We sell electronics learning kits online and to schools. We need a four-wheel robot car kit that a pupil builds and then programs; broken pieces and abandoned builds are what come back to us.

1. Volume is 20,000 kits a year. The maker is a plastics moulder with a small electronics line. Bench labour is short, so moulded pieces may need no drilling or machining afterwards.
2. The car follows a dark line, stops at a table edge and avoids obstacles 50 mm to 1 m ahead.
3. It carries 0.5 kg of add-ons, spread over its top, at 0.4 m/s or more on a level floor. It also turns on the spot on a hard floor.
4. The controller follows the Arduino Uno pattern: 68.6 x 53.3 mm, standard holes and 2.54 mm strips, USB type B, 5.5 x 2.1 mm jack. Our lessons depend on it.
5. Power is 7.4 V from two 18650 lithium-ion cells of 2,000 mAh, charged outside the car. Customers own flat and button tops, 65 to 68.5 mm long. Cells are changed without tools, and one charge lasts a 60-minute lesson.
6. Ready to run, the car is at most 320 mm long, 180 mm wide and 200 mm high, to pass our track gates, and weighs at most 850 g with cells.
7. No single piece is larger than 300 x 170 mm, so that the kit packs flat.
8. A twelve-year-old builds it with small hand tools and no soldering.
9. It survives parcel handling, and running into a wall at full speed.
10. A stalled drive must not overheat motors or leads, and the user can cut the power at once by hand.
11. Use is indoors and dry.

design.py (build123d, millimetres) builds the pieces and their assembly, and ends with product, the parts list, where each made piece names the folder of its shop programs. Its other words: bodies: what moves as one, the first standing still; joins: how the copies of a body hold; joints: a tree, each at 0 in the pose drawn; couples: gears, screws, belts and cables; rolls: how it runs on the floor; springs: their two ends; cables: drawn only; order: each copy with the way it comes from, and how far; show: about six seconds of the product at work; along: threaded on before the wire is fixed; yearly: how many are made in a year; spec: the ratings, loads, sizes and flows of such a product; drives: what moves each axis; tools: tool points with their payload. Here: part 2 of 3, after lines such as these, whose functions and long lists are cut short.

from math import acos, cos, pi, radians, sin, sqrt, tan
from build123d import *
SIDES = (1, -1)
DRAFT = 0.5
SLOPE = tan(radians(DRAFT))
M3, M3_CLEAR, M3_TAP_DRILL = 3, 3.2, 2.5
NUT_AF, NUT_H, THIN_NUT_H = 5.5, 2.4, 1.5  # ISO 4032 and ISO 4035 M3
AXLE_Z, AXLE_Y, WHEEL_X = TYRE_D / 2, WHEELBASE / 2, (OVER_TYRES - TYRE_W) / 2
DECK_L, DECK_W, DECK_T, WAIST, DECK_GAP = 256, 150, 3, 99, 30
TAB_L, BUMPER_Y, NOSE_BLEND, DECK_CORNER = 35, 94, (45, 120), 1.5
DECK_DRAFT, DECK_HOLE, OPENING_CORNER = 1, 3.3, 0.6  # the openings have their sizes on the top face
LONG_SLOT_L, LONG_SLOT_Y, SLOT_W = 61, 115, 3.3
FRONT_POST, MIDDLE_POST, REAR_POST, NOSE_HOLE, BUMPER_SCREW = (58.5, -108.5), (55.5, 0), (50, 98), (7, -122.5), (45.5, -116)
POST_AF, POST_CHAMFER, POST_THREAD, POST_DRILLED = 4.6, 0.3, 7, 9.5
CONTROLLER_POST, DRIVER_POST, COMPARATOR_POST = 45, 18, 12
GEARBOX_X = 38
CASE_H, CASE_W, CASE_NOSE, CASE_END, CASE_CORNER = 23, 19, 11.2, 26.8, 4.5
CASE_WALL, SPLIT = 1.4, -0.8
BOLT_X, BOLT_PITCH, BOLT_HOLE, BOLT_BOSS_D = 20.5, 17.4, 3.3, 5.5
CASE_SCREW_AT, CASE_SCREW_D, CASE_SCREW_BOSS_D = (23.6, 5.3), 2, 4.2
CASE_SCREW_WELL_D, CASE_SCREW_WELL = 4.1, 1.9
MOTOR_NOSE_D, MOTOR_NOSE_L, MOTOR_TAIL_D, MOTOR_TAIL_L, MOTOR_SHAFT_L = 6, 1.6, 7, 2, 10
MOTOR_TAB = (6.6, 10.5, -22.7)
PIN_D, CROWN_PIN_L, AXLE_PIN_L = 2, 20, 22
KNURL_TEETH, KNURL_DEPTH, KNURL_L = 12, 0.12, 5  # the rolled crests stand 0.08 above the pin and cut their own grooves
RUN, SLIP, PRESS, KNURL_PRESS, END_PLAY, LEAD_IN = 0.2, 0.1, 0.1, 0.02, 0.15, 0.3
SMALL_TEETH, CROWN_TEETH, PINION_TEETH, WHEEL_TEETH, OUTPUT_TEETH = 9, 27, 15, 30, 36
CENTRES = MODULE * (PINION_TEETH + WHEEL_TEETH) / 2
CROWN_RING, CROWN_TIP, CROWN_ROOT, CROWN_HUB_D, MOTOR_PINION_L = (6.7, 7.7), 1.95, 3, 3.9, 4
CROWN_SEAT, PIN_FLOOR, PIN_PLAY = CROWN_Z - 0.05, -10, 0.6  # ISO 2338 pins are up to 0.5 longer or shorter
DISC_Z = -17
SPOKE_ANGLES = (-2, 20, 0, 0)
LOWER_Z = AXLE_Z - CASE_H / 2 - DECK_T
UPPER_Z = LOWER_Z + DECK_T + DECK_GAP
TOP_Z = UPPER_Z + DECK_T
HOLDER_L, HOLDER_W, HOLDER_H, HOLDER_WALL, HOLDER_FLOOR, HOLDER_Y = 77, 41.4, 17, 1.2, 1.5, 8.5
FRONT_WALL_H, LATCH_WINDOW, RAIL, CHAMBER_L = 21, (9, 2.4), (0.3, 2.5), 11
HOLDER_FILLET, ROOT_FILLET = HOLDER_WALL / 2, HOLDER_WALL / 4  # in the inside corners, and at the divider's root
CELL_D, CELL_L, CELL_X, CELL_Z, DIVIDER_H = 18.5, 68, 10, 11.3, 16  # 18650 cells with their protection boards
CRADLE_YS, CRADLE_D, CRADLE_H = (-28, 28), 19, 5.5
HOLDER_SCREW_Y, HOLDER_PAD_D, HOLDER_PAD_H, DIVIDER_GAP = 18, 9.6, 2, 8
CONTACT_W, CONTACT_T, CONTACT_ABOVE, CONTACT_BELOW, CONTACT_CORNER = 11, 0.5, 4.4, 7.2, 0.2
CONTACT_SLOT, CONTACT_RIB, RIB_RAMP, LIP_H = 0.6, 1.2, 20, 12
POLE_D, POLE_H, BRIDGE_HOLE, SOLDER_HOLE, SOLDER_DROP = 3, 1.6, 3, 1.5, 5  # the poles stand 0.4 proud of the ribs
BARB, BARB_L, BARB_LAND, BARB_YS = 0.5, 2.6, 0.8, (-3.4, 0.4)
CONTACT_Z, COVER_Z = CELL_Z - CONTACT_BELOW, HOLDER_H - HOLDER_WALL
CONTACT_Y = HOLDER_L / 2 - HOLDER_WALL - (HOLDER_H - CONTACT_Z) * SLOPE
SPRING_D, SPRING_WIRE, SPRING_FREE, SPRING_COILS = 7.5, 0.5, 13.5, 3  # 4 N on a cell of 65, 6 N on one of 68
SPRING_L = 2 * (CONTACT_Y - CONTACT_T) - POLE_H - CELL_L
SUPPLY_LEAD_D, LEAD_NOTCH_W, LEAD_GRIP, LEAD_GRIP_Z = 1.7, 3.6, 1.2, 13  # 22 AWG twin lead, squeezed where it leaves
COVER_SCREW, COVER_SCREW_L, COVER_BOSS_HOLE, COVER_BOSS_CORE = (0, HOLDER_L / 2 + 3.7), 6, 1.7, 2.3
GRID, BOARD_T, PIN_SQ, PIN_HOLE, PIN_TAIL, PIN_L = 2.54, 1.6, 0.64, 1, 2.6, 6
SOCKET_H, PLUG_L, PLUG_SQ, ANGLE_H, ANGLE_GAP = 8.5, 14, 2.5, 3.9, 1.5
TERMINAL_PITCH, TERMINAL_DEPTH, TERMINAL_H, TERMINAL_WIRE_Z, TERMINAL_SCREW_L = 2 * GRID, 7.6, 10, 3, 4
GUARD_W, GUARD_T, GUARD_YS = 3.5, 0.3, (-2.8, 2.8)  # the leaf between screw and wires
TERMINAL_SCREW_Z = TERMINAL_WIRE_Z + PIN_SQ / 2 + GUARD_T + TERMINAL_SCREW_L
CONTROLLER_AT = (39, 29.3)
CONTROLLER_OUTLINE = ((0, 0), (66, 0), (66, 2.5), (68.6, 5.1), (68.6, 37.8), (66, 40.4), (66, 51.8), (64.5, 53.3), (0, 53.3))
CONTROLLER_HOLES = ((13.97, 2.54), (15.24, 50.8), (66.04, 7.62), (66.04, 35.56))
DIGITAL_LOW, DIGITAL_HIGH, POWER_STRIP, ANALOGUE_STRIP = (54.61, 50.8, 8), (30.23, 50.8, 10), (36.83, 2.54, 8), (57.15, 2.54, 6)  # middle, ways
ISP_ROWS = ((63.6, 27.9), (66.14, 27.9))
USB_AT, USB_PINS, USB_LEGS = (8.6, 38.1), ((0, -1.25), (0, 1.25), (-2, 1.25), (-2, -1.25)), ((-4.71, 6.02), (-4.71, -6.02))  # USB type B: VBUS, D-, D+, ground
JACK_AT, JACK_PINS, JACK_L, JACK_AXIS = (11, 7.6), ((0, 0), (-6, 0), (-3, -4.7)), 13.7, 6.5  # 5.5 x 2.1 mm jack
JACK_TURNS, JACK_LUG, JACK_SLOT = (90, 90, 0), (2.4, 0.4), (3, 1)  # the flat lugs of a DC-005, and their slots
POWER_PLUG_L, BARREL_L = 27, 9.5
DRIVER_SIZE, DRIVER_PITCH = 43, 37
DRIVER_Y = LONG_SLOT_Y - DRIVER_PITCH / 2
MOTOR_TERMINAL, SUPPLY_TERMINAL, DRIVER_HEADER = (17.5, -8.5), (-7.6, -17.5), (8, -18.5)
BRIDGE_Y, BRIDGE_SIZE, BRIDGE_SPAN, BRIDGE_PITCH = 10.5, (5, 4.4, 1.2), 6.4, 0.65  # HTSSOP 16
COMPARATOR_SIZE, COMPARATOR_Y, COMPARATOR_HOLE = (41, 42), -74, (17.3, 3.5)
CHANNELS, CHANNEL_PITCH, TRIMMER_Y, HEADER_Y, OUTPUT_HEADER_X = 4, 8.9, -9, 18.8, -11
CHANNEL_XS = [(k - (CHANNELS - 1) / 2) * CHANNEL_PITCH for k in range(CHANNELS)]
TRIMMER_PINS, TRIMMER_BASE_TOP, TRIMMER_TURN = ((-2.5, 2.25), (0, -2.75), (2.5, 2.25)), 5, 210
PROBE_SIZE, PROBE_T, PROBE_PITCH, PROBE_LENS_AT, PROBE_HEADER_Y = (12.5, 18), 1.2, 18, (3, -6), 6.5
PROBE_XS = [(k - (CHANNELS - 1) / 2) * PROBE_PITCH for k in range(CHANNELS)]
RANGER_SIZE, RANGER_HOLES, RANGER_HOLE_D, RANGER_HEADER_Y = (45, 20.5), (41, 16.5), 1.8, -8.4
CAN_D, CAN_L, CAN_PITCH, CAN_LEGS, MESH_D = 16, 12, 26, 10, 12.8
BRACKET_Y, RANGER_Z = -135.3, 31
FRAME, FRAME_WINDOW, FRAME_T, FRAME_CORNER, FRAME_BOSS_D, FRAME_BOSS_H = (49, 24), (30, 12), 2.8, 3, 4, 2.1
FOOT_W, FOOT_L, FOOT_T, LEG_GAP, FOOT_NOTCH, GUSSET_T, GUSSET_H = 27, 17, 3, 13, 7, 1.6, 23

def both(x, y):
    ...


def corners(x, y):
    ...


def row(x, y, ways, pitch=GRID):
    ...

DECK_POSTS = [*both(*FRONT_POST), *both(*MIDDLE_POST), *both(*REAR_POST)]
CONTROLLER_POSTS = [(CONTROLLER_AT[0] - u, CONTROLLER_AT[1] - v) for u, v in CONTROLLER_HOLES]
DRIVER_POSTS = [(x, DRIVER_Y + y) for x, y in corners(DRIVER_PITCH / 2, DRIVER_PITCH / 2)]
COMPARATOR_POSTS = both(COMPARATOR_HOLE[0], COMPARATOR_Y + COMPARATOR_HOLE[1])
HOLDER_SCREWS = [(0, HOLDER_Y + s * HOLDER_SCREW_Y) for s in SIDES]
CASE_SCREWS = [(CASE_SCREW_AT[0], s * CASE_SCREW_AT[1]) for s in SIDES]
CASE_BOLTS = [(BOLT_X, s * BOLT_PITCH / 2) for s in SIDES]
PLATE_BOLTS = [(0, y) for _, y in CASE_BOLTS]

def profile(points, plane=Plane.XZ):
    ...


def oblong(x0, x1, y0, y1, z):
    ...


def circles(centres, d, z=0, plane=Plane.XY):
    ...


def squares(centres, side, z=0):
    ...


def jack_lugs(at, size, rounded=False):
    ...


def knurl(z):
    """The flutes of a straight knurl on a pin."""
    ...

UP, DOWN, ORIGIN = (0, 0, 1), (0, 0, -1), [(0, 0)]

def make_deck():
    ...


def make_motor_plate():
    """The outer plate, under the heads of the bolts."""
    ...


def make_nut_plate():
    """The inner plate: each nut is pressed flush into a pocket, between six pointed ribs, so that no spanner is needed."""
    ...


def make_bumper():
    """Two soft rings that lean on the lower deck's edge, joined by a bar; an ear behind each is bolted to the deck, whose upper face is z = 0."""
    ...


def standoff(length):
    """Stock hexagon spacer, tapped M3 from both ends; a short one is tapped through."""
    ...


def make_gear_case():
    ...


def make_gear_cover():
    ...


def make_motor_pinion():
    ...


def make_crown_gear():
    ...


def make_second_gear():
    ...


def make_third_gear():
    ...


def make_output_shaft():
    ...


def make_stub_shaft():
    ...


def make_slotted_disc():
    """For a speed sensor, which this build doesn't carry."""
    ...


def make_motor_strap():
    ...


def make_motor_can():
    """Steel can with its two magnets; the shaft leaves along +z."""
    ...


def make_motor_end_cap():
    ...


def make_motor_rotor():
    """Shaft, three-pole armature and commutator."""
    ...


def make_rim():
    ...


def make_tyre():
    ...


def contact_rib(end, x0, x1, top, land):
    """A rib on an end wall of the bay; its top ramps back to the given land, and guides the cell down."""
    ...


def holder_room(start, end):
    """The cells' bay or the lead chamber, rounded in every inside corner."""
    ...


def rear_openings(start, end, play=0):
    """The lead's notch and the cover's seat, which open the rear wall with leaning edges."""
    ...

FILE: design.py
def make_cell_holder():
    """The origin is under the middle of the cells' bay; the lead chamber lies behind it."""
    half_w, half_l = HOLDER_W / 2, HOLDER_L / 2
    inner_w, inner_l, rear = half_w - HOLDER_WALL, half_l - HOLDER_WALL, half_l + CHAMBER_L
    screws, notch = [(x, y - HOLDER_Y) for x, y in HOLDER_SCREWS], LEAD_NOTCH_W / 2
    with BuildPart() as cradles:
        for y in CRADLE_YS:
            extrude(oblong(-inner_w - 0.4, inner_w + 0.4, y - 0.6, y + 0.6, 1), CRADLE_H - 1, taper=DRAFT)
        extrude(circles(both(CELL_X, CELL_Z + (CRADLE_D - CELL_D) / 2), CRADLE_D, plane=Plane.XZ), half_l, both=True, mode=Mode.SUBTRACT)
    with BuildPart() as divider:
        ends = [3 - inner_l, *(y + s * DIVIDER_GAP / 2 for _, y in reversed(screws) for s in reversed(SIDES)), COVER_SCREW[1]]
        for start, end in zip(ends[::2], ends[1::2]):
            extrude(oblong(-0.62, 0.62, start, end, 1), DIVIDER_H - 1, taper=DRAFT)
    with BuildPart() as holder:
        with BuildSketch(Plane.XY.offset(HOLDER_H)):
            with Locations((0, CHAMBER_L / 2)):
                RectangleRounded(HOLDER_W, HOLDER_L + CHAMBER_L, HOLDER_WALL)
        extrude(amount=HOLDER_H, dir=DOWN, taper=DRAFT)
        extrude(oblong(-half_w - RAIL[0], half_w + RAIL[0], -inner_l, half_l, HOLDER_H), -RAIL[1])
        for start, end in ((-inner_l, inner_l), (half_l, rear - HOLDER_WALL)):
            add(holder_room(start, end), mode=Mode.SUBTRACT)
        with BuildSketch(Plane.XY.offset(HOLDER_H)):
            with Locations((0, (HOLDER_WALL - HOLDER_L) / 2)):
                Rectangle(2 * inner_w, HOLDER_WALL)
        extrude(amount=FRONT_WALL_H - HOLDER_H, taper=DRAFT)
        fillet(holder.edges().filter_by(Axis.X).group_by(Axis.Z)[-1].sort_by(Axis.Y)[0], HOLDER_WALL / 2)
        extrude(oblong(-LATCH_WINDOW[0] / 2, LATCH_WINDOW[0] / 2, -half_l, -inner_l, HOLDER_H), LATCH_WINDOW[1], mode=Mode.SUBTRACT)
        add(divider.part)
        fillet([edge for edge in holder.edges(Select.NEW) if abs(edge.center().X) > SLIP], ROOT_FILLET)
        add(cradles.part)
        # Grooves that the contacts are pressed into
        edge = (CONTACT_W - PRESS) / 2
        for end, x, out in [(t, s * CELL_X, s * o) for s in SIDES for t, o in ((-1, 1), (1, 1), (1, -1))]:
            top, land = (COVER_Z, CONTACT_SLOT) if end > 0 else (FRONT_WALL_H - 1, -0.2)
            add(contact_rib(end, x + out * (edge - 0.3), x + out * (edge + CONTACT_RIB), top, land))
            add(contact_rib(end, x + out * (edge - CONTACT_RIB), x + out * (edge + 0.3), LIP_H, CONTACT_RIB))
            extrude(oblong(x, x + out * edge, end * (CONTACT_Y - CONTACT_SLOT), end * CONTACT_Y, CONTACT_Z), FRONT_WALL_H, mode=Mode.SUBTRACT)
            extrude(oblong(x, x + out * edge, end * (CONTACT_Y - 2 * CONTACT_RIB), end * CONTACT_Y, LIP_H), FRONT_WALL_H, mode=Mode.SUBTRACT)
        # Lead chamber: the cover's seat and screw boss, and the notches of the leads
        extrude(oblong(-inner_w, inner_w, CONTACT_Y - 2 * CONTACT_RIB, rear, HOLDER_H), HOLDER_WALL, dir=DOWN, taper=DRAFT, mode=Mode.SUBTRACT)
        add(rear_openings(rear - 2 * HOLDER_WALL, rear + 1), mode=Mode.SUBTRACT)
        extrude(circles([COVER_SCREW], CASE_SCREW_BOSS_D, 1), COVER_Z - 1, taper=DRAFT)
        extrude(circles([COVER_SCREW], COVER_BOSS_HOLE, COVER_Z), COVER_SCREW_L, dir=DOWN, taper=DRAFT, mode=Mode.SUBTRACT)
        extrude(circles([COVER_SCREW], COVER_BOSS_CORE), COVER_Z - COVER_SCREW_L, taper=DRAFT, mode=Mode.SUBTRACT)
        for x, y in both(CELL_X, half_l):
            extrude(oblong(x - notch, x + notch, y - 2 * HOLDER_WALL, y + HOLDER_WALL, CELL_Z - SOLDER_DROP - notch), HOLDER_H, taper=-DRAFT, mode=Mode.SUBTRACT)
        extrude(circles(screws, HOLDER_PAD_D, 1), HOLDER_PAD_H - 1)
        with Locations(*((x, y, HOLDER_PAD_H) for x, y in screws)):
            CounterSinkHole(M3_CLEAR / 2, 6.72 / 2, counter_sink_angle=90)  # ISO 10642 M3
    return holder.part


def make_holder_cover():
    """It shuts the lead chamber; its front edge keeps the end contacts down, and its tongue clamps the lead."""
    half_w, front, rear = HOLDER_W / 2 - HOLDER_WALL - SLIP, CONTACT_Y - CONTACT_SLOT, HOLDER_L / 2 + CHAMBER_L
    with BuildPart() as tongue:
        extrude(oblong(-LEAD_NOTCH_W, LEAD_NOTCH_W, rear - HOLDER_WALL, rear, COVER_Z), COVER_Z - LEAD_GRIP_Z - LEAD_GRIP / 2, dir=DOWN, taper=DECK_DRAFT)
        add(rear_openings(front, rear, SLIP), mode=Mode.INTERSECT)
    with BuildPart() as cover:
        extrude(oblong(-half_w, half_w, front, rear, COVER_Z), HOLDER_WALL, taper=DECK_DRAFT)
        chamfer(cover.edges().group_by(Axis.Z)[-1].sort_by(Axis.Y)[0], CONTACT_SLOT)
        add(tongue.part)
        extrude(circles([COVER_SCREW], CASE_SCREW_D + RUN + 0.1, COVER_Z), HOLDER_WALL, mode=Mode.SUBTRACT)
    return cover.part


def contact_outline(width):
    """Each upright edge has two barbs, which ramp into the holder's groove and bite against the way out."""
    tip, root = width / 2, width / 2 - BARB
    barbs = [p for y in BARB_YS for p in ((root, y - BARB_L), (tip, y - BARB_LAND), (tip, y), (root, y))]
    side = [(root, -CONTACT_BELOW), *barbs, (root, CONTACT_ABOVE)]
    return side + [(-x, y) for x, y in reversed(side)]


def contact(width, poles, hole_at, hole_d):
    """Each embossed pole reaches a flat-topped cell, or centres a spring."""
    with BuildPart() as plate:
        with BuildSketch() as outline:
            Polygon(*contact_outline(width), align=None)
            fillet(outline.vertices(), CONTACT_CORNER)
        extrude(amount=CONTACT_T)
        extrude(circles(poles, POLE_D + 2 * POLE_H, CONTACT_T), POLE_H, taper=45)
        extrude(circles(poles, POLE_D + 2 * POLE_H), POLE_H, taper=45, mode=Mode.SUBTRACT)
        extrude(circles([hole_at], hole_d), CONTACT_T, mode=Mode.SUBTRACT)
    return plate.part


def make_bridge_contact():
    return contact(2 * CELL_X + CONTACT_W, both(CELL_X, 0), (0, 0), BRIDGE_HOLE)


def make_end_contact():
    return contact(CONTACT_W, ORIGIN, (0, -SOLDER_DROP), SOLDER_HOLE)


def make_cell_spring():
    with BuildPart() as spring:
        extrude(circles(ORIGIN, SPRING_D), SPRING_L)
        extrude(circles(ORIGIN, SPRING_D - 2 * SPRING_WIRE), SPRING_L, mode=Mode.SUBTRACT)
    return spring.part


def make_cell():
    r, shoulder = CELL_D / 2, CELL_L - 1.2
    with BuildPart() as cell:
        revolve(profile([(0, 0), (r - 0.4, 0), (r, 0.5), (r, shoulder - 0.5), (r - 0.4, shoulder), (3.3, shoulder), (3.3, CELL_L), (0, CELL_L)]), Axis.Z)
    return cell.part


# Circuit boards


def make_controller_board():
    strips = [p for strip in (DIGITAL_LOW, DIGITAL_HIGH, POWER_STRIP, ANALOGUE_STRIP) for p in row(*strip)]
    isp = [(x, y + k * GRID) for x, y in ISP_ROWS for k in (-1, 0, 1)]
    with BuildPart() as board:
        extrude(profile(CONTROLLER_OUTLINE, Plane.XY), BOARD_T)
        extrude(circles(CONTROLLER_HOLES, M3_CLEAR), BOARD_T, mode=Mode.SUBTRACT)
        extrude(circles(strips + isp, PIN_HOLE), BOARD_T, mode=Mode.SUBTRACT)
        for (x, y), pins, d in ((USB_AT, USB_PINS, 0.92), (USB_AT, USB_LEGS, 2.33)):
            extrude(circles([(x + u, y + v) for u, v in pins], d), BOARD_T, mode=Mode.SUBTRACT)
        extrude(jack_lugs(JACK_AT, JACK_SLOT, rounded=True), BOARD_T, mode=Mode.SUBTRACT)
    return board.part


def make_driver_board():
    terminals = [(x, y + s * TERMINAL_PITCH / 2) for x, y in both(*MOTOR_TERMINAL) for s in SIDES] + row(*SUPPLY_TERMINAL, 3, TERMINAL_PITCH)
    with BuildPart() as board:
        with BuildSketch():
            RectangleRounded(DRIVER_SIZE, DRIVER_SIZE, 1)
        extrude(amount=BOARD_T)
        extrude(circles(corners(DRIVER_PITCH / 2, DRIVER_PITCH / 2), M3_CLEAR), BOARD_T, mode=Mode.SUBTRACT)
        extrude(circles(terminals, 1.3), BOARD_T, mode=Mode.SUBTRACT)
        extrude(circles(row(*DRIVER_HEADER, 6), PIN_HOLE), BOARD_T, mode=Mode.SUBTRACT)
    return board.part


def make_comparator_board():
    headers = [p for x in CHANNEL_XS for p in row(x, -HEADER_Y, 3)] + row(OUTPUT_HEADER_X, HEADER_Y, 6)
    trimmers = [(x + u, TRIMMER_Y + v) for x in CHANNEL_XS for u, v in TRIMMER_PINS]
    with BuildPart() as board:
        with BuildSketch():
            Rectangle(*COMPARATOR_SIZE)
        extrude(amount=BOARD_T)
        extrude(circles(both(*COMPARATOR_HOLE), M3_CLEAR), BOARD_T, mode=Mode.SUBTRACT)
        extrude(circles(headers + trimmers, PIN_HOLE), BOARD_T, mode=Mode.SUBTRACT)
    return board.part


def make_probe_board():
    with BuildPart() as board:
        with BuildSketch():
            Rectangle(*PROBE_SIZE)
        extrude(amount=PROBE_T)
        extrude(circles(ORIGIN, M3_CLEAR), PROBE_T, mode=Mode.SUBTRACT)
        extrude(circles(row(0, PROBE_HEADER_Y, 3), PIN_HOLE), PROBE_T, mode=Mode.SUBTRACT)
        extrude(circles([p for at in both(*PROBE_LENS_AT) for p in row(*at, 2)], 0.9), PROBE_T, mode=Mode.SUBTRACT)
    return board.part


def make_rangefinder_board():
    legs = [(x, s * CAN_LEGS / 2) for x, _ in both(CAN_PITCH / 2, 0) for s in SIDES]
    with BuildPart() as board:
        with BuildSketch():
            Rectangle(*RANGER_SIZE)
        extrude(amount=BOARD_T)
        extrude(circles(corners(RANGER_HOLES[0] / 2, RANGER_HOLES[1] / 2), RANGER_HOLE_D), BOARD_T, mode=Mode.SUBTRACT)
        extrude(circles(legs + row(0, RANGER_HEADER_Y, 4), PIN_HOLE), BOARD_T, mode=Mode.SUBTRACT)
    return board.part


def frame_back(z):
    """The drafted rear face of the bracket's upright."""
    return FRAME_T - z * SLOPE


def make_rangefinder_bracket():
    top = RANGER_Z + FRAME[1] / 2
    screws = [(x, RANGER_Z + z) for x, z in corners(RANGER_HOLES[0] / 2, RANGER_HOLES[1] / 2)]
    with BuildPart() as gussets:
        for x in (FOOT_W / 2 - GUSSET_T, -FOOT_W / 2):
            extrude(oblong(x, x + GUSSET_T, 1, FOOT_L, FOOT_T), GUSSET_H, taper=DRAFT)
        extrude(profile([(1.5, FOOT_T), (FOOT_L - 2, FOOT_T), (1.5, GUSSET_H)], Plane.YZ), FOOT_W, both=True, mode=Mode.INTERSECT)
    with BuildPart() as bracket:
        with BuildSketch(Plane.XZ):
            with Locations((0, RANGER_Z)):
                RectangleRounded(*FRAME, FRAME_CORNER)
            Rectangle(FOOT_W, RANGER_Z, align=(Align.CENTER, Align.MIN))
            with Locations((0, RANGER_Z)):
                RectangleRounded(*FRAME_WINDOW, DECK_CORNER, mode=Mode.SUBTRACT)
            Rectangle(LEG_GAP, RANGER_Z, align=(Align.CENTER, Align.MIN), mode=Mode.SUBTRACT)
        extrude(amount=-FRAME_T)
        extrude(profile([(0, 0), (frame_back(0), 0), (frame_back(top + 1), top + 1), (0, top + 1)], Plane.YZ), FRAME[0], both=True, mode=Mode.INTERSECT)
        with BuildSketch() as foot:
            Rectangle(FOOT_W, FOOT_L, align=(Align.CENTER, Align.MIN))
            fillet(foot.vertices().group_by(Axis.Y)[-1], DECK_CORNER)
            Rectangle(LEG_GAP, FOOT_NOTCH, align=(Align.CENTER, Align.MIN), mode=Mode.SUBTRACT)
        extrude(amount=FOOT_T)
        add(gussets.part)
        extrude(circles(screws, FRAME_BOSS_D, plane=Plane.XZ), FRAME_BOSS_H)
        extrude(circles(screws, RANGER_HOLE_D, plane=Plane.XZ), FRAME_T, both=True, mode=Mode.SUBTRACT)
        extrude(circles(both(NOSE_HOLE[0], NOSE_HOLE[1] - BRACKET_Y), M3_CLEAR), FOOT_T, mode=Mode.SUBTRACT)
    return bracket.part


# Bought electric parts; each stands on its board at z = 0


def socket_strip(ways):
    pins = row(0, 0, ways)
    with BuildPart() as strip:
        extrude(oblong(-ways * GRID / 2, ways * GRID / 2, -1.25, 1.25, 0), SOCKET_H)
        extrude(squares(pins, 1.6, SOCKET_H), 0.6, dir=DOWN, taper=40, mode=Mode.SUBTRACT)
        extrude(squares(pins, PIN_SQ - 0.04, SOCKET_H), -PIN_L - 0.5, mode=Mode.SUBTRACT)
        extrude(squares(pins, PIN_SQ), -PIN_TAIL)
    return strip.part


def pin_header(ways, angled=False):
    """An angled header points along -y."""
    pins, half = row(0, 0, ways), PIN_SQ / 2
    with BuildPart() as header:
        extrude(oblong(-ways * GRID / 2, ways * GRID / 2, -1.25, 1.25, 0), GRID)
        extrude(squares(pins, PIN_SQ, -PIN_TAIL), PIN_TAIL + (ANGLE_H + half if angled else GRID + PIN_L))
        for x, _ in pins if angled else []:
            extrude(oblong(x - half, x + half, -ANGLE_GAP - PIN_L, 0, ANGLE_H - half), PIN_SQ)
    return header.part


def jumper_plug(male):
    """Crimp housing of a jumper lead; the lead leaves along +z."""
    with BuildPart() as plug:
        extrude(squares(ORIGIN, PLUG_SQ), PLUG_L)
        extrude(oblong(-0.7, 0.7, PLUG_SQ / 2 - 0.4, PLUG_SQ, 7.5), 2.2, mode=Mode.SUBTRACT)
        if male:
            extrude(squares(ORIGIN, PIN_SQ), -PIN_L)
        else:
            extrude(squares(ORIGIN, PIN_SQ - 0.04), PIN_L + 0.5, mode=Mode.SUBTRACT)
    return plug.part


def screw_terminal(ways):
    """The wires enter from -y."""
    poles, half, length = row(0, 0, ways, TERMINAL_PITCH), TERMINAL_DEPTH / 2, ways * TERMINAL_PITCH
    side = [(-half, 0), (half, 0), (half, 6.5), (half - 1.2, TERMINAL_H), (1.2 - half, TERMINAL_H), (-half, 6)]
    with BuildPart() as block:
        extrude(profile(side, Plane.YZ), length / 2, both=True)
        extrude(circles(poles, 4.1, TERMINAL_SCREW_Z - 0.6), TERMINAL_H, mode=Mode.SUBTRACT)
        extrude(circles(poles, M3, TERMINAL_WIRE_Z), TERMINAL_H, mode=Mode.SUBTRACT)
        for x, _ in poles:
            extrude(oblong(x - 1.8, x + 1.8, -half, 1.6 - half, TERMINAL_WIRE_Z), 1.8, both=True, mode=Mode.SUBTRACT)
            extrude(oblong(x - GUARD_W / 2, x + GUARD_W / 2, -half, GUARD_YS[1], TERMINAL_WIRE_Z), PIN_SQ / 2 + GUARD_T, both=True, mode=Mode.SUBTRACT)
        extrude(circles(poles, 1), -PIN_TAIL)
    return block.part


def make_wire_guard():
    """The folded leaf in each pole of a terminal block: the screw presses it flat on both pins."""
    with BuildPart() as guard:
        extrude(oblong(-GUARD_W / 2, GUARD_W / 2, *GUARD_YS, TERMINAL_WIRE_Z), PIN_SQ / 2 + GUARD_T, both=True)
        extrude(oblong(-GUARD_W, GUARD_W, GUARD_YS[0], GUARD_YS[1] - GUARD_T, TERMINAL_WIRE_Z), PIN_SQ / 2, both=True, mode=Mode.SUBTRACT)
    return guard.part


def make_usb_socket():
    mouth = [(-4.2, 1.8), (4.2, 1.8), (4.2, 8), (2.7, 9.6), (-2.7, 9.6), (-4.2, 8)]
    with BuildPart() as socket:
        extrude(oblong(-15, 1.4, -6, 6, 0), 11)
        fillet(socket.edges().filter_by(Axis.X).group_by(Axis.Z)[-1], 0.6)
        extrude(profile(mouth, Plane.YZ.offset(-15)), 9, mode=Mode.SUBTRACT)
        extrude(oblong(-14, -5, -2.8, 2.8, 4.1), 3.2)
        extrude(circles(USB_PINS, 0.7), -PIN_TAIL)
        extrude(circles([(x, 0.92 * y) for x, y in USB_LEGS], 0.9), -PIN_TAIL)
    return socket.part


def make_power_jack():
    mouth = Plane(origin=(-JACK_L, 0, JACK_AXIS), x_dir=(0, 1, 0), z_dir=(1, 0, 0))
    with BuildPart() as jack:
        extrude(oblong(-JACK_L, 0.7, -4.5, 4.5, 0), JACK_AXIS)
        extrude(circles(ORIGIN, 8, plane=mouth), JACK_L + 0.7)
        extrude(oblong(-JACK_L, 3.5 - JACK_L, -4.5, 4.5, 0), 11)
        extrude(circles(ORIGIN, 6.3, plane=mouth), 4, mode=Mode.SUBTRACT)
        extrude(circles(ORIGIN, 5.46, plane=mouth), BARREL_L + 0.5, mode=Mode.SUBTRACT)
        extrude(circles(ORIGIN, 2, 2, mouth), BARREL_L)
        extrude(jack_lugs((0, 0), JACK_LUG), PIN_TAIL, both=True)
    return jack.part


def make_power_plug():
    """5.5 x 2.1 mm barrel plug; the lead leaves along +z."""
    with BuildPart() as plug:
        revolve(profile([(1.05, -BARREL_L), (2.75, -BARREL_L), (2.75, 0), (4.4, 0), (4.8, 0.6), (4.8, 18), (4.2, 18.4), (3.2, POWER_PLUG_L), (0, POWER_PLUG_L), (0, 0), (1.05, 0)]), Axis.Z)
        for k in range(7):
            revolve(profile([(4.4, 10.2 + k * 1.1), (5, 9.8 + k * 1.1), (5, 10.6 + k * 1.1)]), Axis.Z, mode=Mode.SUBTRACT)
        for k in range(3):
            with BuildSketch(Plane.XY.offset(19.2 + 2.5 * k)):
                with PolarLocations(4, 2, start_angle=90 * k):
                    Rectangle(4, 8)
            extrude(amount=1.2, mode=Mode.SUBTRACT)
    return plug.part


def make_bridge_chip():
    """Its belly is soldered to the board, which carries off the heat."""
    length, width, height = BRIDGE_SIZE
    with BuildPart() as chip:
        extrude(oblong(-length / 2, length / 2, -width / 2, width / 2, 0), height)
        for x, _ in row(0, 0, 8, BRIDGE_PITCH):
            extrude(oblong(x - 0.12, x + 0.12, -BRIDGE_SPAN / 2, BRIDGE_SPAN / 2, 0), 0.15)
    return chip.part


def make_trimmer_base():
    with BuildPart() as base:
        extrude(oblong(-3.3, 3.3, -3.5, 3.5, 0), TRIMMER_BASE_TOP)
        extrude(oblong(-1.2, 1.2, -3.5, -3.2, 0), 2.5, mode=Mode.SUBTRACT)
        extrude(oblong(-4, 4, -1.5, 1.2, 0), 1.2, mode=Mode.SUBTRACT)
        extrude(circles(ORIGIN, 2.5, TRIMMER_BASE_TOP), -2, mode=Mode.SUBTRACT)
        extrude(circles(TRIMMER_PINS, 0.7), -PIN_TAIL)
    return base.part


def make_trimmer_rotor():
    with BuildPart() as rotor:
        extrude(circles(ORIGIN, 6.2, TRIMMER_BASE_TOP), 2.4)
        fillet(rotor.edges().group_by(Axis.Z)[-1], 0.5)
        extrude(circles(ORIGIN, 2.5, TRIMMER_BASE_TOP), -2)
        with BuildSketch(Plane.XY.offset(TRIMMER_BASE_TOP + 1.2)):
            Rectangle(4.2, 0.8, rotation=25)
            Rectangle(0.8, 3.2, rotation=25)
        extrude(amount=2, mode=Mode.SUBTRACT)
    return rotor.part


def make_lens():
    """5 mm lamp package, for the emitter and the receiver."""
    with BuildPart() as lens:
        with BuildSketch(Plane.XZ):
            with BuildLine():
                Polyline((0, 8.6), (0, 0), (2.9, 0), (2.9, 1), (2.5, 1), (2.5, 6.1))
                RadiusArc((2.5, 6.1), (0, 8.6), -2.5)
            make_face()
        revolve(axis=Axis.Z)
        extrude(squares(row(0, 0, 2), 0.5), -PIN_TAIL)
    return lens.part


def make_transducer_can():
    r = CAN_D / 2
    with BuildPart() as can:
        revolve(profile([(0, 0), (r, 0), (r, CAN_L - 0.5), (r - 0.5, CAN_L), (MESH_D / 2, CAN_L), (MESH_D / 2, CAN_L - 1), (0, CAN_L - 1)]), Axis.Z)
        extrude(circles([(0, s * CAN_LEGS / 2) for s in SIDES], 0.8), -PIN_TAIL)
    return can.part


def make_transducer_mesh():
    with BuildPart() as mesh:
        extrude(circles(ORIGIN, MESH_D, CAN_L - 1), 0.5)
        with BuildSketch(Plane.XY.offset(CAN_L - 0.7)):
            with GridLocations(1, 1.1, 1, 11):
                Rectangle(MESH_D, 0.4)
        extrude(amount=1, mode=Mode.SUBTRACT)
    return mesh.part


# Fasteners


def cross_recess(head_d, z):
    with BuildSketch(Plane.XY.offset(z)) as sketch:
        Rectangle(0.55 * head_d, 0.12 * head_d)
        Rectangle(0.12 * head_d, 0.55 * head_d)
    return sketch.sketch


def pan_screw(d, length, head_d, head_h, point=None):
    tip = [(0.1 * d, -length), (d / 2, point - length)] if point else [(0.38 * d, -length), (d / 2, 0.12 * d - length)]
    with BuildPart() as screw:
        with BuildSketch(Plane.XZ):
            with BuildLine():
                Polyline((0.29 * head_d, head_h), (0, head_h), (0, -length), *tip, (d / 2, 0), (head_d / 2, 0), (head_d / 2, 0.4 * head_h))
                RadiusArc((head_d / 2, 0.4 * head_h), (0.29 * head_d, head_h), -0.9 * head_h)
            make_face()
        revolve(axis=Axis.Z)
        extrude(cross_recess(head_d, head_h), -0.6 * head_h, mode=Mode.SUBTRACT)
    return screw.part


def make_holder_screw():
    with BuildPart() as screw:
        revolve(profile([(0, 0), (3.36, 0), (1.5, -1.86), (1.5, -7.7), (1.2, -8), (0, -8)]), Axis.Z)
        with BuildSketch():
            RegularPolygon(1, 6, major_radius=False)
        extrude(amount=-1.1, mode=Mode.SUBTRACT)
    return screw.part


def hex_nut(d, flats, height):
    corner = flats / 2 / cos(pi / 6)
    edge = (corner - flats / 2) * 0.8
    with BuildPart() as nut:
        with BuildSketch():
            RegularPolygon(corner, 6)
        extrude(amount=height)
        ring = [(d / 2, 0), (0.49 * flats, 0), (corner + 0.1, edge), (corner + 0.1, height - edge), (0.49 * flats, height), (d / 2, height)]
        revolve(profile(ring), Axis.Z, mode=Mode.INTERSECT)
    return nut.part


def dowel(length, knurled=False):
    with BuildPart() as pin:
        extrude(circles(ORIGIN, PIN_D), length)
        chamfer(pin.edges().filter_by(GeomType.CIRCLE), 0.2)
        for z in (0, length - KNURL_L) if knurled else ():
            extrude(knurl(z), KNURL_L, mode=Mode.SUBTRACT)
    return pin.part


# Places

FLIP = Rot(0, 180, 0)
WHEELS = {"front left": (1, -1), "rear left": (1, 1), "front right": (-1, -1), "rear right": (-1, 1)}
STAGES = (-OUTPUT_TEETH / SMALL_TEETH, -WHEEL_TEETH / PINION_TEETH, -WHEEL_TEETH / PINION_TEETH, -CROWN_TEETH / SMALL_TEETH)
GEARMOTORS = [Plane(origin=(s * GEARBOX_X, t * AXLE_Y, AXLE_Z), x_dir=(0, -t, 0), z_dir=(s, 0, 0)).location for s, t in WHEELS.values()]
MOTORS = [g * Plane(origin=(CASE_END, 0, SPLIT), x_dir=(0, 1, 0), z_dir=(-1, 0, 0)).location for g in GEARMOTORS]
IDLERS = [g * Pos(CENTRES, 0) for g in GEARMOTORS]
MOTOR_PLATES, NUT_PLATES = (
    [Plane(origin=(s * (GEARBOX_X + o * (CASE_W / 2 + DECK_T)), t * (AXLE_Y - BOLT_X), AXLE_Z), x_dir=(0, -s * o, 0), z_dir=(-s * o, 0, 0)).location for s, t in WHEELS.values()]
    for o in SIDES
)


def turned(places, stage):
    """The places of one stage of the train, each turned as far as its wheel turns it."""
    ratio = 1
    for step in STAGES[:stage]:
        ratio *= step
    return [place * Rot(0, 0, ratio * angle) for place, angle in zip(places, SPOKE_ANGLES)]


AXLES = turned(GEARMOTORS, 0)
HUBS = [a * Pos(0, 0, WHEEL_X - GEARBOX_X) for a in AXLES]
HOLDER = Pos(0, HOLDER_Y, TOP_Z)
CELLS = [HOLDER * Plane(origin=(s * CELL_X, s * (CONTACT_Y - CONTACT_T), CELL_Z), x_dir=(1, 0, 0), z_dir=(0, -s, 0)).location for s in SIDES]
CONTROLLER = Pos(*CONTROLLER_AT, TOP_Z + CONTROLLER_POST + BOARD_T) * Rot(0, 0, 180)  # boards are placed by the face that carries the parts
DRIVER = Pos(0, DRIVER_Y, TOP_Z + DRIVER_POST + BOARD_T)
COMPARATOR = Pos(0, COMPARATOR_Y, TOP_Z + COMPARATOR_POST + BOARD_T)
PROBES = [Pos(x, -LONG_SLOT_Y, LOWER_Z - NUT_H - PROBE_T) * FLIP for x in PROBE_XS]
RANGER = Pos(0, BRACKET_Y - FRAME_BOSS_H - BOARD_T, TOP_Z + RANGER_Z) * Rot(90, 0, 0)
RANGER_SCREWS = corners(RANGER_HOLES[0] / 2, RANGER_HOLES[1] / 2)
BRIDGE = DRIVER * Pos(0, BRIDGE_Y)
MOTOR_TERMINALS = [DRIVER * Pos(s * MOTOR_TERMINAL[0], MOTOR_TERMINAL[1]) * Rot(0, 0, s * 90) for s in SIDES]
POLES = [place * Pos(*p) for place in MOTOR_TERMINALS for p in row(0, 0, 2, TERMINAL_PITCH)] + [DRIVER * Pos(*p) for p in row(*SUPPLY_TERMINAL, 3, TERMINAL_PITCH)]
POWER_PLUG = CONTROLLER * Pos(JACK_AT[0] - JACK_L, JACK_AT[1], JACK_AXIS) * Rot(0, -90, 0)
INPUT_HEADERS = [COMPARATOR * Pos(x, -HEADER_Y) for x in CHANNEL_XS]
PROBE_HEADERS = [p * Pos(0, PROBE_HEADER_Y) * Rot(0, 0, 180) for p in PROBES]
OUTPUT_HEADER = COMPARATOR * Pos(OUTPUT_HEADER_X, HEADER_Y) * Rot(0, 0, 180)
RANGER_HEADER = RANGER * Pos(0, RANGER_HEADER_Y, -BOARD_T) * FLIP


def on_angled(header, ways):
    """Plugs on an angled header, from the car's right to its left."""
    return sorted((header * Pos(x, -ANGLE_GAP, ANGLE_H) * Rot(90, 0, 0) for x, _ in row(0, 0, ways)), key=lambda p: p.position.X)


def in_strip(strip, ways):
    """Plugs in a strip of the controller; its ways count from the car's right."""
    return [CONTROLLER * Pos(*row(*strip)[-1 - k], SOCKET_H) for k in ways]


RIBBON_PLUGS = in_strip(DIGITAL_LOW, range(2, 8))  # D2 to D7
SENSOR_PLUGS = in_strip(DIGITAL_HIGH, range(7))  # D8 to D13, ground
POWER_PLUGS = in_strip(POWER_STRIP, range(5))  # VIN, ground, ground, 5 V, 3.3 V
MOTOR_PLUGS = [pole * Pos(x, -TERMINAL_DEPTH / 2, TERMINAL_WIRE_Z) * Rot(90, 0, 0) for pole in POLES[:4] for x, _ in row(0, 0, 2)]
DRIVER_PLUGS = [DRIVER * Pos(x, y, GRID) for x, y in row(*DRIVER_HEADER, 6)]
INPUT_PLUGS = [p for header in INPUT_HEADERS for p in on_angled(header, 3)]
PROBE_PLUGS = [p for header in PROBE_HEADERS for p in on_angled(header, 3)]
OUTPUT_PLUGS, RANGER_PLUGS = on_angled(OUTPUT_HEADER, 6), on_angled(RANGER_HEADER, 4)
PIN_PLUGS = RIBBON_PLUGS + SENSOR_PLUGS + POWER_PLUGS + MOTOR_PLUGS
SOCKET_PLUGS = DRIVER_PLUGS + OUTPUT_PLUGS + RANGER_PLUGS + INPUT_PLUGS + PROBE_PLUGS

if __name__ == "__main__":
    deck, motor_plate, nut_plate, gear_case, gear_cover = make_deck(), make_motor_plate(), make_nut_plate(), make_gear_case(), make_gear_cover()
    output_shaft, stub_shaft, third_gear, second_gear = make_output_shaft(), make_stub_shaft(), make_third_gear(), make_second_gear()
    crown_gear, motor_pinion, slotted_disc, motor_strap = make_crown_gear(), make_motor_pinion(), make_slotted_disc(), make_motor_strap()
    motor_can, motor_end_cap, motor_rotor = make_motor_can(), make_motor_end_cap(), make_motor_rotor()
    crown_pin, axle_pin, rim, tyre = dowel(CROWN_PIN_L), dowel(AXLE_PIN_L, knurled=True), make_rim(), make_tyre()
    deck_standoff, controller_standoff, driver_standoff, comparator_standoff = (standoff(length) for length in (DECK_GAP, CONTROLLER_POST, DRIVER_POST, COMPARATOR_POST))
    end_contact, cell_spring, cell, probe_board, lens = make_end_contact(), make_cell_spring(), make_cell(), make_probe_board(), make_lens()
    trimmer_base, trimmer_rotor, can, mesh = make_trimmer_base(), make_trimmer_rotor(), make_transducer_can(), make_transducer_mesh()
    socket_8, header_3, angled_3, terminal_2 = socket_strip(8), pin_header(3), pin_header(3, True), screw_terminal(2)
    pin_plug, socket_plug = jumper_plug(True), jumper_plug(False)
    motor_bolt, deck_screw, board_screw, probe_screw = (pan_screw(M3, length, 5.6, 2.4) for length in (30, 8, 6, 10))
    case_screw, controller_screw = pan_screw(CASE_SCREW_D, 12, 3.8, 1.66, 1.6), pan_screw(M3, 6, 4.5, 1.6)

    ranger_screw, terminal_screw, holder_screw = pan_screw(1.6, 8, 3.2, 1.3), pan_screw(M3, TERMINAL_SCREW_L, 3.8, 1.4), make_holder_screw()
    nut, thin_nut, ranger_nut = hex_nut(M3, NUT_AF, NUT_H), hex_nut(M3, NUT_AF, THIN_NUT_H), hex_nut(1.6, 3.2, 1.3)
    wire_guard = make_wire_guard()
    outside = CASE_W / 2 + DECK_T

    assembly = Compound(children=[
        *[Pos(0, 0, z) * deck for z in (LOWER_Z, UPPER_Z)],  # Deck
        *[Pos(x, y, LOWER_Z + DECK_T) * deck_standoff for x, y in DECK_POSTS],  # Deck standoff
        *[Pos(x, y, TOP_Z) * Rot(0, 0, 30) * controller_standoff for x, y in CONTROLLER_POSTS],  # Controller standoff
        *[Pos(x, y, TOP_Z) * driver_standoff for x, y in DRIVER_POSTS],  # Driver standoff
        *[Pos(x, y, TOP_Z) * comparator_standoff for x, y in COMPARATOR_POSTS],  # Comparator standoff
        *[Pos(x, y, LOWER_Z) * FLIP * deck_screw for x, y in DECK_POSTS],  # Deck screw
        *[Pos(x, y, TOP_Z) * deck_screw for x, y in DECK_POSTS],  # Deck screw
        *[Pos(x, y, UPPER_Z) * FLIP * deck_screw for x, y in CONTROLLER_POSTS + DRIVER_POSTS + COMPARATOR_POSTS],  # Deck screw
        *[place * motor_plate for place in MOTOR_PLATES],  # Motor plate
        *[place * nut_plate for place in NUT_PLATES],  # Nut plate
        *[g * Pos(x, y, outside) * motor_bolt for g in GEARMOTORS for x, y in CASE_BOLTS],  # Motor bolt
        *[place * Pos(x, y) * thin_nut for place in NUT_PLATES for x, y in PLATE_BOLTS],  # Motor nut
        *[g * gear_case for g in GEARMOTORS],  # Gear case
        *[g * gear_cover for g in GEARMOTORS],  # Gear cover
        *[g * Pos(x, y, CASE_SCREW_WELL - CASE_W / 2) * FLIP * case_screw for g in GEARMOTORS for x, y in CASE_SCREWS],  # Case screw
        *[i * Pos(0, 0, PIN_FLOOR) * crown_pin for i in IDLERS],  # Crown pin
        *[a * Pos(0, 0, -AXLE_PIN_L / 2) * axle_pin for a in AXLES],  # Axle pin
        *[a * output_shaft for a in AXLES],  # Output shaft
        *[a * stub_shaft for a in AXLES],  # Stub shaft
        *[a * Pos(0, 0, DISC_Z) * slotted_disc for a in AXLES],  # Slotted disc
        *[p * third_gear for p in turned(IDLERS, 1)],  # Third gear
        *[p * second_gear for p in turned(GEARMOTORS, 2)],  # Second gear
        *[p * crown_gear for p in turned(IDLERS, 3)],  # Crown gear
        *[p * Pos(0, 0, MOTOR_SHAFT_L - MOTOR_PINION_L) * Rot(0, 0, 90) * motor_pinion for p in turned(MOTORS, 4)],  # Motor pinion
        *[p * motor_rotor for p in turned(MOTORS, 4)],  # Motor rotor
        *[m * motor_can for m in MOTORS],  # Motor can
        *[m * motor_end_cap for m in MOTORS],  # Motor end cap
        *[g * Pos(0, 0, SPLIT) * motor_strap for g in GEARMOTORS],  # Motor strap
        *[h * rim for h in HUBS],  # Rim
        *[h * tyre for h in HUBS],  # Tyre
        HOLDER * make_cell_holder(),  # Cell holder-1
        *[Pos(x, y, TOP_Z + HOLDER_PAD_H) * holder_screw for x, y in HOLDER_SCREWS],  # Holder screw
        *[Pos(x, y, UPPER_Z - NUT_H) * nut for x, y in HOLDER_SCREWS],  # Nut
        HOLDER * make_holder_cover(),  # Holder cover-1
        HOLDER * Pos(*COVER_SCREW, HOLDER_H) * pan_screw(CASE_SCREW_D, COVER_SCREW_L, 3.8, 1.66, 1.6),  # Cover screw-1
        HOLDER * Rot(0, 0, 180) * Pos(0, CONTACT_Y, CELL_Z) * Rot(90, 0, 0) * make_bridge_contact(),  # Bridge contact-1
        *[HOLDER * Pos(s * CELL_X, CONTACT_Y, CELL_Z) * Rot(90, 0, 0) * end_contact for s in SIDES],  # End contact
        *[c * cell_spring for c in CELLS],  # Cell spring
        *[c * Pos(0, 0, SPRING_L) * cell for c in CELLS],  # Cell
        CONTROLLER * Pos(0, 0, -BOARD_T) * make_controller_board(),  # Controller board-1
        *[CONTROLLER * Pos(x, y) * controller_screw for x, y in CONTROLLER_HOLES],  # Controller screw
        *[CONTROLLER * Pos(*strip[:2]) * socket_8 for strip in (DIGITAL_LOW, POWER_STRIP)],  # Socket strip 8
        CONTROLLER * Pos(*DIGITAL_HIGH[:2]) * socket_strip(10),  # Socket strip 10-1
        CONTROLLER * Pos(*ANALOGUE_STRIP[:2]) * socket_strip(6),  # Socket strip 6-1
        *[CONTROLLER * Pos(x, y) * Rot(0, 0, 90) * header_3 for x, y in ISP_ROWS],  # Pin header 3
        CONTROLLER * Pos(*USB_AT) * make_usb_socket(),  # USB socket-1
        CONTROLLER * Pos(*JACK_AT) * make_power_jack(),  # Power jack-1
        POWER_PLUG * make_power_plug(),  # Power plug-1
        DRIVER * Pos(0, 0, -BOARD_T) * make_driver_board(),  # Driver board-1
        *[Pos(x, y, DRIVER.position.Z) * board_screw for x, y in DRIVER_POSTS],  # Board screw
        *[Pos(x, y, COMPARATOR.position.Z) * board_screw for x, y in COMPARATOR_POSTS],  # Board screw
        BRIDGE * make_bridge_chip(),  # Bridge chip-1
        *[place * terminal_2 for place in MOTOR_TERMINALS],  # Motor terminal
        DRIVER * Pos(*SUPPLY_TERMINAL) * screw_terminal(3),  # Supply terminal-1
        *[pole * wire_guard for pole in POLES],  # Wire guard
        *[pole * Pos(0, 0, TERMINAL_SCREW_Z) * terminal_screw for pole in POLES],  # Terminal screw
        DRIVER * Pos(*DRIVER_HEADER) * pin_header(6),  # Pin header 6-1
        COMPARATOR * Pos(0, 0, -BOARD_T) * make_comparator_board(),  # Comparator board-1
        *[COMPARATOR * Pos(x, TRIMMER_Y) * trimmer_base for x in CHANNEL_XS],  # Trimmer base
        *[COMPARATOR * Pos(x, TRIMMER_Y) * trimmer_rotor for x in CHANNEL_XS],  # Trimmer rotor
        *[place * angled_3 for place in INPUT_HEADERS + PROBE_HEADERS],  # Angled header 3
        OUTPUT_HEADER * pin_header(6, True),  # Angled header 6-1
        *[p * Pos(0, 0, -PROBE_T) * probe_board for p in PROBES],  # Probe board
        *[p * Pos(*both(*PROBE_LENS_AT)[0]) * lens for p in PROBES],  # Infrared emitter
        *[p * Pos(*both(*PROBE_LENS_AT)[1]) * lens for p in PROBES],  # Infrared receiver
        *[Pos(x, -LONG_SLOT_Y, LOWER_Z + DECK_T) * probe_screw for x in PROBE_XS],  # Long screw
        *[Pos(x, -LONG_SLOT_Y, LOWER_Z - NUT_H) * nut for x in PROBE_XS],  # Nut
        *[p * nut for p in PROBES],  # Nut
        Pos(0, BRACKET_Y, TOP_Z) * make_rangefinder_bracket(),  # Rangefinder bracket-1
        *[Pos(x, y, TOP_Z + FOOT_T) * probe_screw for x, y in both(*NOSE_HOLE)],  # Long screw
        *[Pos(x, y, UPPER_Z - NUT_H) * nut for x, y in both(*NOSE_HOLE)],  # Nut
        Pos(0, 0, LOWER_Z + DECK_T) * make_bumper(),  # Bumper-1
        *[Pos(x, y, LOWER_Z + DECK_T + FOOT_T) * probe_screw for x, y in both(*BUMPER_SCREW)],  # Long screw
        *[Pos(x, y, LOWER_Z - NUT_H) * nut for x, y in both(*BUMPER_SCREW)],  # Nut
        RANGER * Pos(0, 0, -BOARD_T) * make_rangefinder_board(),  # Rangefinder board-1
        *[RANGER * Pos(x, y) * can for x, y in both(CAN_PITCH / 2, 0)],  # Transducer can
        *[RANGER * Pos(x, y) * mesh for x, y in both(CAN_PITCH / 2, 0)],  # Transducer mesh
        RANGER_HEADER * pin_header(4, True),  # Angled header 4-1
        *[RANGER * Pos(x, y) * ranger_screw for x, y in RANGER_SCREWS],  # Rangefinder screw
        *[RANGER * Pos(x, y, -BOARD_T - FRAME_BOSS_H - frame_back(RANGER_Z + y)) * FLIP * ranger_nut for x, y in RANGER_SCREWS],  # Rangefinder nut
        *[place * pin_plug for place in PIN_PLUGS],  # Pin plug
        *[place * socket_plug for place in SOCKET_PLUGS],  # Socket plug
    ])


# Leads

JUMPER_D = 1.3
RAINBOW = ("#e0304a", "#f07830", "#e8d83c", "#20b078", "#2868d0", "#a05cb0")
RED, ORANGE, YELLOW, GREEN, BLUE, PURPLE = RAINBOW
BROWN, BLACK, GREY, WHITE = "#6a3c30", "#181818", "#b8bcc8", "#f0f0f0"


def spot(place, *at):
    return tuple((place * Pos(*at)).position)


def heading(place, *way):
    return tuple(Vector(spot(place, *way)) - place.position)


def leaves(plug, length=PLUG_L):
    """Where a lead leaves a plug, and which way."""
    return spot(plug, 0, 0, length), heading(plug, 0, 0, 1)


def lead(colour, start, points, end, d=JUMPER_D):
    """A lead from one end to the other, running smoothly through the points; three more numbers set a point's direction."""
    spots = [Vector(p[:3]) for p in (start[0], *points, end[0])]
    ways = [Vector(p[3:]) if p[3:] else (b - a).normalized() + (c - b).normalized() for p, a, b, c in zip(points, spots, spots[1:], spots[2:])]
    through = zip(spots, [Vector(start[1]), *ways, -Vector(end[1])])
    return {"d": d, "finish": f"{colour} plastic", "through": [["chassis", [round(v, 2) for v in p], [round(v, 3) for v in w.normalized()]] for p, w in through]}


def abreast(points, across=0, back=0, up=0):
    return [(x + across, y + back, z + up, *way) for x, y, z, *way in points]


def beside_holder(k):
    """The k-th lead from the top of the bundle that runs forward between the holder and the right posts, clear of the cells."""
    x, step = -HOLDER_W / 2 - 1.9, k * JUMPER_D
    return [(x - 1, 32 + 0.8 * step, 86 - 0.6 * step), (x, 16, 77 - step, 0, -1, -0.1), (x, -27, 76 - step, 0, -1, 0)]


def to_comparator(k):
    """It rounds the holder's front corner to the k-th plug."""
    end = leaves(OUTPUT_PLUGS[k])
    x, y, z = beside_holder(k)[-1][:3]
    return beside_holder(k) + [((x + end[0][0]) / 2, (y + end[0][1]) / 2, (z + end[0][2]) / 2 + 0.6 * (2.5 - k), 1, -1 + 0.2 * k, 0.1 * k - 0.3)], end


RIBBON_ARCH = [(-15, -15, 152), (-13.5, -4, 166), (-11.5, 12, 171), (-7.5, 30, 167.5), (-1.5, 50, 156), (6.5, 70, 135), (9, 77, 114)]
OVER_CONTROLLER = [(-1.5, -17, 140), (-1.5, -2, 145.5), (-5, 16, 140.5), (-11, 29, 133.5), (-15, 39, 118), (-22, 39, 100)]
HIGH_LOOP = [(-6.5, 29.5, 137), (-14.5, 32, 140), (-23, 34, 131), (-28, 35, 116), (-28.5, 35, 100)]
LOW_LOOP = [(-3, 31, 136), (-10, 35, 137), (-18, 39, 129), (-26, 42, 113), (-28, 43, 96)]
TO_RANGEFINDER = [(10, -29, 131.5), (8, -43, 129), (8, -49, 116), (8, -47.5, 97), (7, -46.5, 78), (5, -49.5, 65)]
THROUGH_NOSE = [(3, -61, 59.5), (1, -82, 59.5), (0, -93, 55), (0, -101.5, 43), (3.5, -103.5, 33), (4.5, -107.5, 26.5), (4.5, -114, 26.5), (4, -118, 33), (3, -122, 42), (0.5, -131, 48.5)]
SUPPLY_LOOP = [(20, 63, 62.5), (39, 56, 68.5), (60, 44, 74.5), (73, 31, 89), (77, 24, 101)]

cables = []
for k, (start, end) in enumerate(zip(RIBBON_PLUGS, DRIVER_PLUGS)):
    cables.append(lead(RAINBOW[k], leaves(start), abreast([(-14.5, -20.5, 135)], (k - 2.5) * 3.4) + abreast(RIBBON_ARCH, (k - 2.5) * JUMPER_D), leaves(end)))
for k, colour in enumerate((GREEN, BLUE, PURPLE, GREY)):
    way, end = to_comparator(k + 2)
    over = abreast(OVER_CONTROLLER[:-1], (k - 0.5) * JUMPER_D, 0.3 * k) + abreast(OVER_CONTROLLER[-1:], 0.2 * k, k * JUMPER_D)
    cables.append(lead(colour, leaves(SENSOR_PLUGS[k]), over + way, end))
for k, (colour, plug) in enumerate(((BLACK, POWER_PLUGS[3]), (BROWN, POWER_PLUGS[1]))):
    way, end = to_comparator(k)
    cables.append(lead(colour, leaves(plug), abreast(HIGH_LOOP[:3], -1.5 * k, -1.2 * k, 1.9 * k) + abreast(HIGH_LOOP[3:], -1.5 * k, k) + way, end))
# Echo, trigger and ground: under the rangefinder the echo lead crosses ahead of the trigger lead
for k, (colour, plug, ahead) in enumerate(((RED, 2, 2 * JUMPER_D), (ORANGE, 1, 0), (YELLOW, 3, 0))):
    way = abreast(TO_RANGEFINDER, (k - 1) * JUMPER_D) + abreast(THROUGH_NOSE, (k - 0.5) * JUMPER_D)
    cables.append(lead(colour, leaves(SENSOR_PLUGS[k + 4]), way[:-1] + abreast(way[-1:], back=-ahead), leaves(RANGER_PLUGS[plug])))
way = LOW_LOOP + beside_holder(6) + [(-18, -37, 64.5), (-6, -47, 60.5), (0, -55, 59.5)] + abreast(THROUGH_NOSE, -1.5 * JUMPER_D)
cables.append(lead(YELLOW, leaves(POWER_PLUGS[4]), way, leaves(RANGER_PLUGS[0])))
supply_mouths = [(spot(pole, 0, 1.6 - TERMINAL_DEPTH / 2, TERMINAL_WIRE_Z), (0, -1, 0)) for pole in POLES[4:]]
cables.append(lead(RED, leaves(POWER_PLUGS[0]), [(-12.5, 28, 129.5, -1, 0.25, 0), (-25, 37, 120), (-32, 45, 106), (-30, 54, 90), (-17, 66, 79)], supply_mouths[0], SUPPLY_LEAD_D))
cables.append(lead(BROWN, leaves(POWER_PLUGS[2]), [(-1.6, 35, 131.5), (-1, 50, 125), (-1.5, 62, 104), (-5, 66, 84)], supply_mouths[1], SUPPLY_LEAD_D))
for k, colour in enumerate((WHITE, GREY, RED, ORANGE, WHITE, YELLOW, GREEN, BLUE, PURPLE, GREY, WHITE, BLACK)):
    start, end = leaves(PROBE_PLUGS[k]), leaves(INPUT_PLUGS[k])
    s, outer = (1 if k > 5 else -1), k < 3 or k > 8
    rank = abs(k - 5.5) % 3 - 0.5
    lane = s * (3.4 + JUMPER_D * rank)
    if outer:
        way = [(s * (20 + rank / 2), -84.5 + 2.5 * rank, 13.5 + rank), (s * (8.5 + rank), -88.5 + rank, 15.5 - 1.5 * rank), (lane + 2 * s, -96, 18.5)]
    else:
        way = [(start[0][0] - s * 4.5, -88.5, 13.5), (lane - s * 3, -91, 22.5)]
    way += [(lane, -98 - 1.5 * outer, 37), (lane, -98 - 1.5 * outer, 52), ((lane + end[0][0]) / 2, -108.5 - 1.5 * outer, 60.5 - outer), (0.9 * end[0][0], -112.5, 67.5)]
    cables.append(lead(colour, start, way, end))
for k, (motor, (s, _)) in enumerate(zip(MOTORS, WHEELS.values())):
    for pole, tab in enumerate(SIDES):  # like tabs share a pole: the upper one of the front motor with the lower one of the rear motor
        start = (spot(motor, tab * MOTOR_TAB[0], *MOTOR_TAB[1:]), heading(motor, 0, 1, 0))
        end = leaves(MOTOR_PLUGS[4 * (k // 2) + 2 * pole + k % 2])
        lane = (2 * pole + k % 2 - 1.5) * 1.5 * s
        way = [(s * (15 - lane + k % 2 / 2), start[0][1] + 13, start[0][2] + k % 2), (s * (14.5 - lane), 42, 41), (s * (19.5 - lane), 55, 50.5)]
        way += [(s * (24.5 - lane), 61.5 + 0.3 * lane, 57.3), (s * (35.5 - lane), 72 + 1.2 * lane, 62), (s * 42, end[0][1] - 3, 70.5)]
        cables.append(lead((RED, ORANGE, BLUE, PURPLE)[2 * pole + k % 2], start, way, end))
for s in SIDES:
    start = (spot(HOLDER, s * CELL_X, CONTACT_Y, CELL_Z - SOLDER_DROP), (0, 1, 0))
    end = (spot(POWER_PLUG, 0, s * SUPPLY_LEAD_D / 2, POWER_PLUG_L), heading(POWER_PLUG, 0, 0, 1))
    grip = spot(HOLDER, s * SUPPLY_LEAD_D / 2, HOLDER_L / 2 + CHAMBER_L - HOLDER_WALL / 2, LEAD_GRIP_Z)
    halfway = (Vector(start[0]) + Vector(grip)) / 2
    way = [(*halfway, -s, 0, 0.7), (*grip, 0, 1, 0), *abreast([(7, 67, 66.5, 1, 0.4, -0.2), *SUPPLY_LOOP], back=-s * SUPPLY_LEAD_D / 2)]
    cables.append(lead(BLACK, start, way, end, SUPPLY_LEAD_D))


# Product


def made(name, material, finish, **more):
    return {name: {"folder": name.lower().replace(" ", "_"), "material": material, "finish": finish, **more}}


def bought(name, what, finish=None, material=None, grams=None, **more):
    details = {"finish": finish, "material": material, "grams": grams}
    return {name: {"bought": what, **{key: value for key, value in details.items() if value}, **more}}


def copies(piece, first, last=None):
    return [f"{piece}-{k}" for k in range(first, (last or first) + 1)]


def put(names, way=UP, travel=30, **more):
    return {"put": names, "from": [round(v, 3) for v in way], "travel": travel, **more}


def thread(male, d, pitch, x, top, bottom):
    return {"male": male, "d": d, "pitch": pitch, "from": [x, 0, top], "to": [x, 0, bottom]}


def terminal_threads(ways):
    return [thread(False, M3, 0.5, x, TERMINAL_SCREW_Z - 0.6, TERMINAL_WIRE_Z) for x, _ in row(0, 0, ways, TERMINAL_PITCH)]


def spacer(name, length, grams):
    spans = [(length, length - POST_THREAD), (0, POST_THREAD)] if length > 2 * POST_DRILLED else [(length, 0)]
    return bought(name, f"hexagon spacer M3x{length}, tapped at both ends", "brass", "brass", grams, threads=[thread(False, M3, 0.5, 0, *span) for span in spans])


YELLOW_ABS, GEAR_WHITE, DARK = "#f0cf1c plastic", "#f2f0e6 plastic", "#1c1d21 plastic"
MOTOR_NAME = "DC motor 130 with knurled shaft, 3-6 V, 8600 rpm, 0.6 A"
BRIDGE_NAME, TRIMMER_NAME, TRANSDUCER_NAME = "DRV8833PWP dual MOSFET bridge chip 10.8 V 1.5 A", "trimmer RM-065 10k", "ultrasonic transducer 16 mm 40 kHz"
TERMINAL_NAME = "screw terminal block KF301 with wire guards, 5.08 mm, 16 A"

pieces = {
    **made("Deck", "acrylic", "clear"),
    **made("Motor plate", "acrylic", "clear"),
    **made("Nut plate", "acrylic", "clear"),
    **made("Rangefinder bracket", "acrylic", "clear"),
    **made("Bumper", "TPU", "black rubber"),
    **made("Gear case", "ABS", YELLOW_ABS),
    **made("Gear cover", "ABS", YELLOW_ABS),
    **made("Motor pinion", "acetal (POM)", GEAR_WHITE),
    **made("Crown gear", "PA6", GEAR_WHITE),
    **made("Second gear", "acetal (POM)", GEAR_WHITE),
    **made("Third gear", "PA6", GEAR_WHITE),
    **made("Output shaft", "acetal (POM)", GEAR_WHITE),
    **made("Stub shaft", "acetal (POM)", GEAR_WHITE),
    **made("Slotted disc", "ABS", DARK),
    **made("Motor strap", "TPU", "clear", flexible=True),
    **made("Rim", "ABS", YELLOW_ABS),
    **made("Tyre", "rubber NR", "black rubber"),
    **made("Cell holder", "ABS", DARK),
    **made("Holder cover", "ABS", DARK),
    **made("Bridge contact", "brass C260", "nickel"),
    **made("End contact", "brass C260", "nickel"),
    **made("Cell spring", "spring steel", "nickel"),
    **made("Controller board", "FR4", "#1a5a96 plastic"),
    **made("Driver board", "FR4", "#d8302c plastic"),
    **made("Comparator board", "FR4", "#e8483a plastic"),
    **made("Probe board", "FR4", "#e8483a plastic"),
    **made("Rangefinder board", "FR4", "#2878b8 plastic"),
    **bought("Motor can", MOTOR_NAME, "zinc steel", "steel", 10),
    **bought("Motor end cap", MOTOR_NAME, GEAR_WHITE, "PA6", 1.5),
    **bought("Motor rotor", MOTOR_NAME, "steel", "steel", 5.5),
    **bought("Cell", "protected lithium-ion cell 18650, 18.5 x 68 mm, 3.7 V 2000 mAh", DARK, grams=45),
    **spacer("Deck standoff", DECK_GAP, 3.6),
    **spacer("Controller standoff", CONTROLLER_POST, 5.9),
    **spacer("Driver standoff", DRIVER_POST, 1.7),
    **spacer("Comparator standoff", COMPARATOR_POST, 1.1),
    **bought("Socket strip 6", "socket strip 1x6, 2.54 mm, 3 A", DARK, "PBT-GF30", 0.5),
    **bought("Socket strip 8", "socket strip 1x8, 2.54 mm, 3 A", DARK, "PBT-GF30", 0.7),
    **bought("Socket strip 10", "socket strip 1x10, 2.54 mm, 3 A", DARK, "PBT-GF30", 0.8),
    **bought("Pin header 3", "pin header 1x3, 2.54 mm, 3 A", DARK, "PBT-GF30", 0.2),
    **bought("Pin header 6", "pin header 1x6, 2.54 mm, 3 A", DARK, "PBT-GF30", 0.4),
    **bought("Angled header 3", "angled pin header 1x3, 2.54 mm, 3 A", DARK, "PBT-GF30", 0.2),
    **bought("Angled header 4", "angled pin header 1x4, 2.54 mm, 3 A", DARK, "PBT-GF30", 0.3),
    **bought("Angled header 6", "angled pin header 1x6, 2.54 mm, 3 A", DARK, "PBT-GF30", 0.4),
    **bought("Pin plug", "jumper lead plug, male, 2.54 mm, 3 A", DARK, "PA6", 0.15),
    **bought("Socket plug", "jumper lead plug, female, 2.54 mm, 3 A", DARK, "PA6", 0.15),
    **bought("USB socket", "USB type B socket, angled", "nickel", "brass", 3.3),
    **bought("Power jack", "DC jack DC-005, 5.5 x 2.1 mm, 3 A", DARK, "PBT-GF30", 1.4),
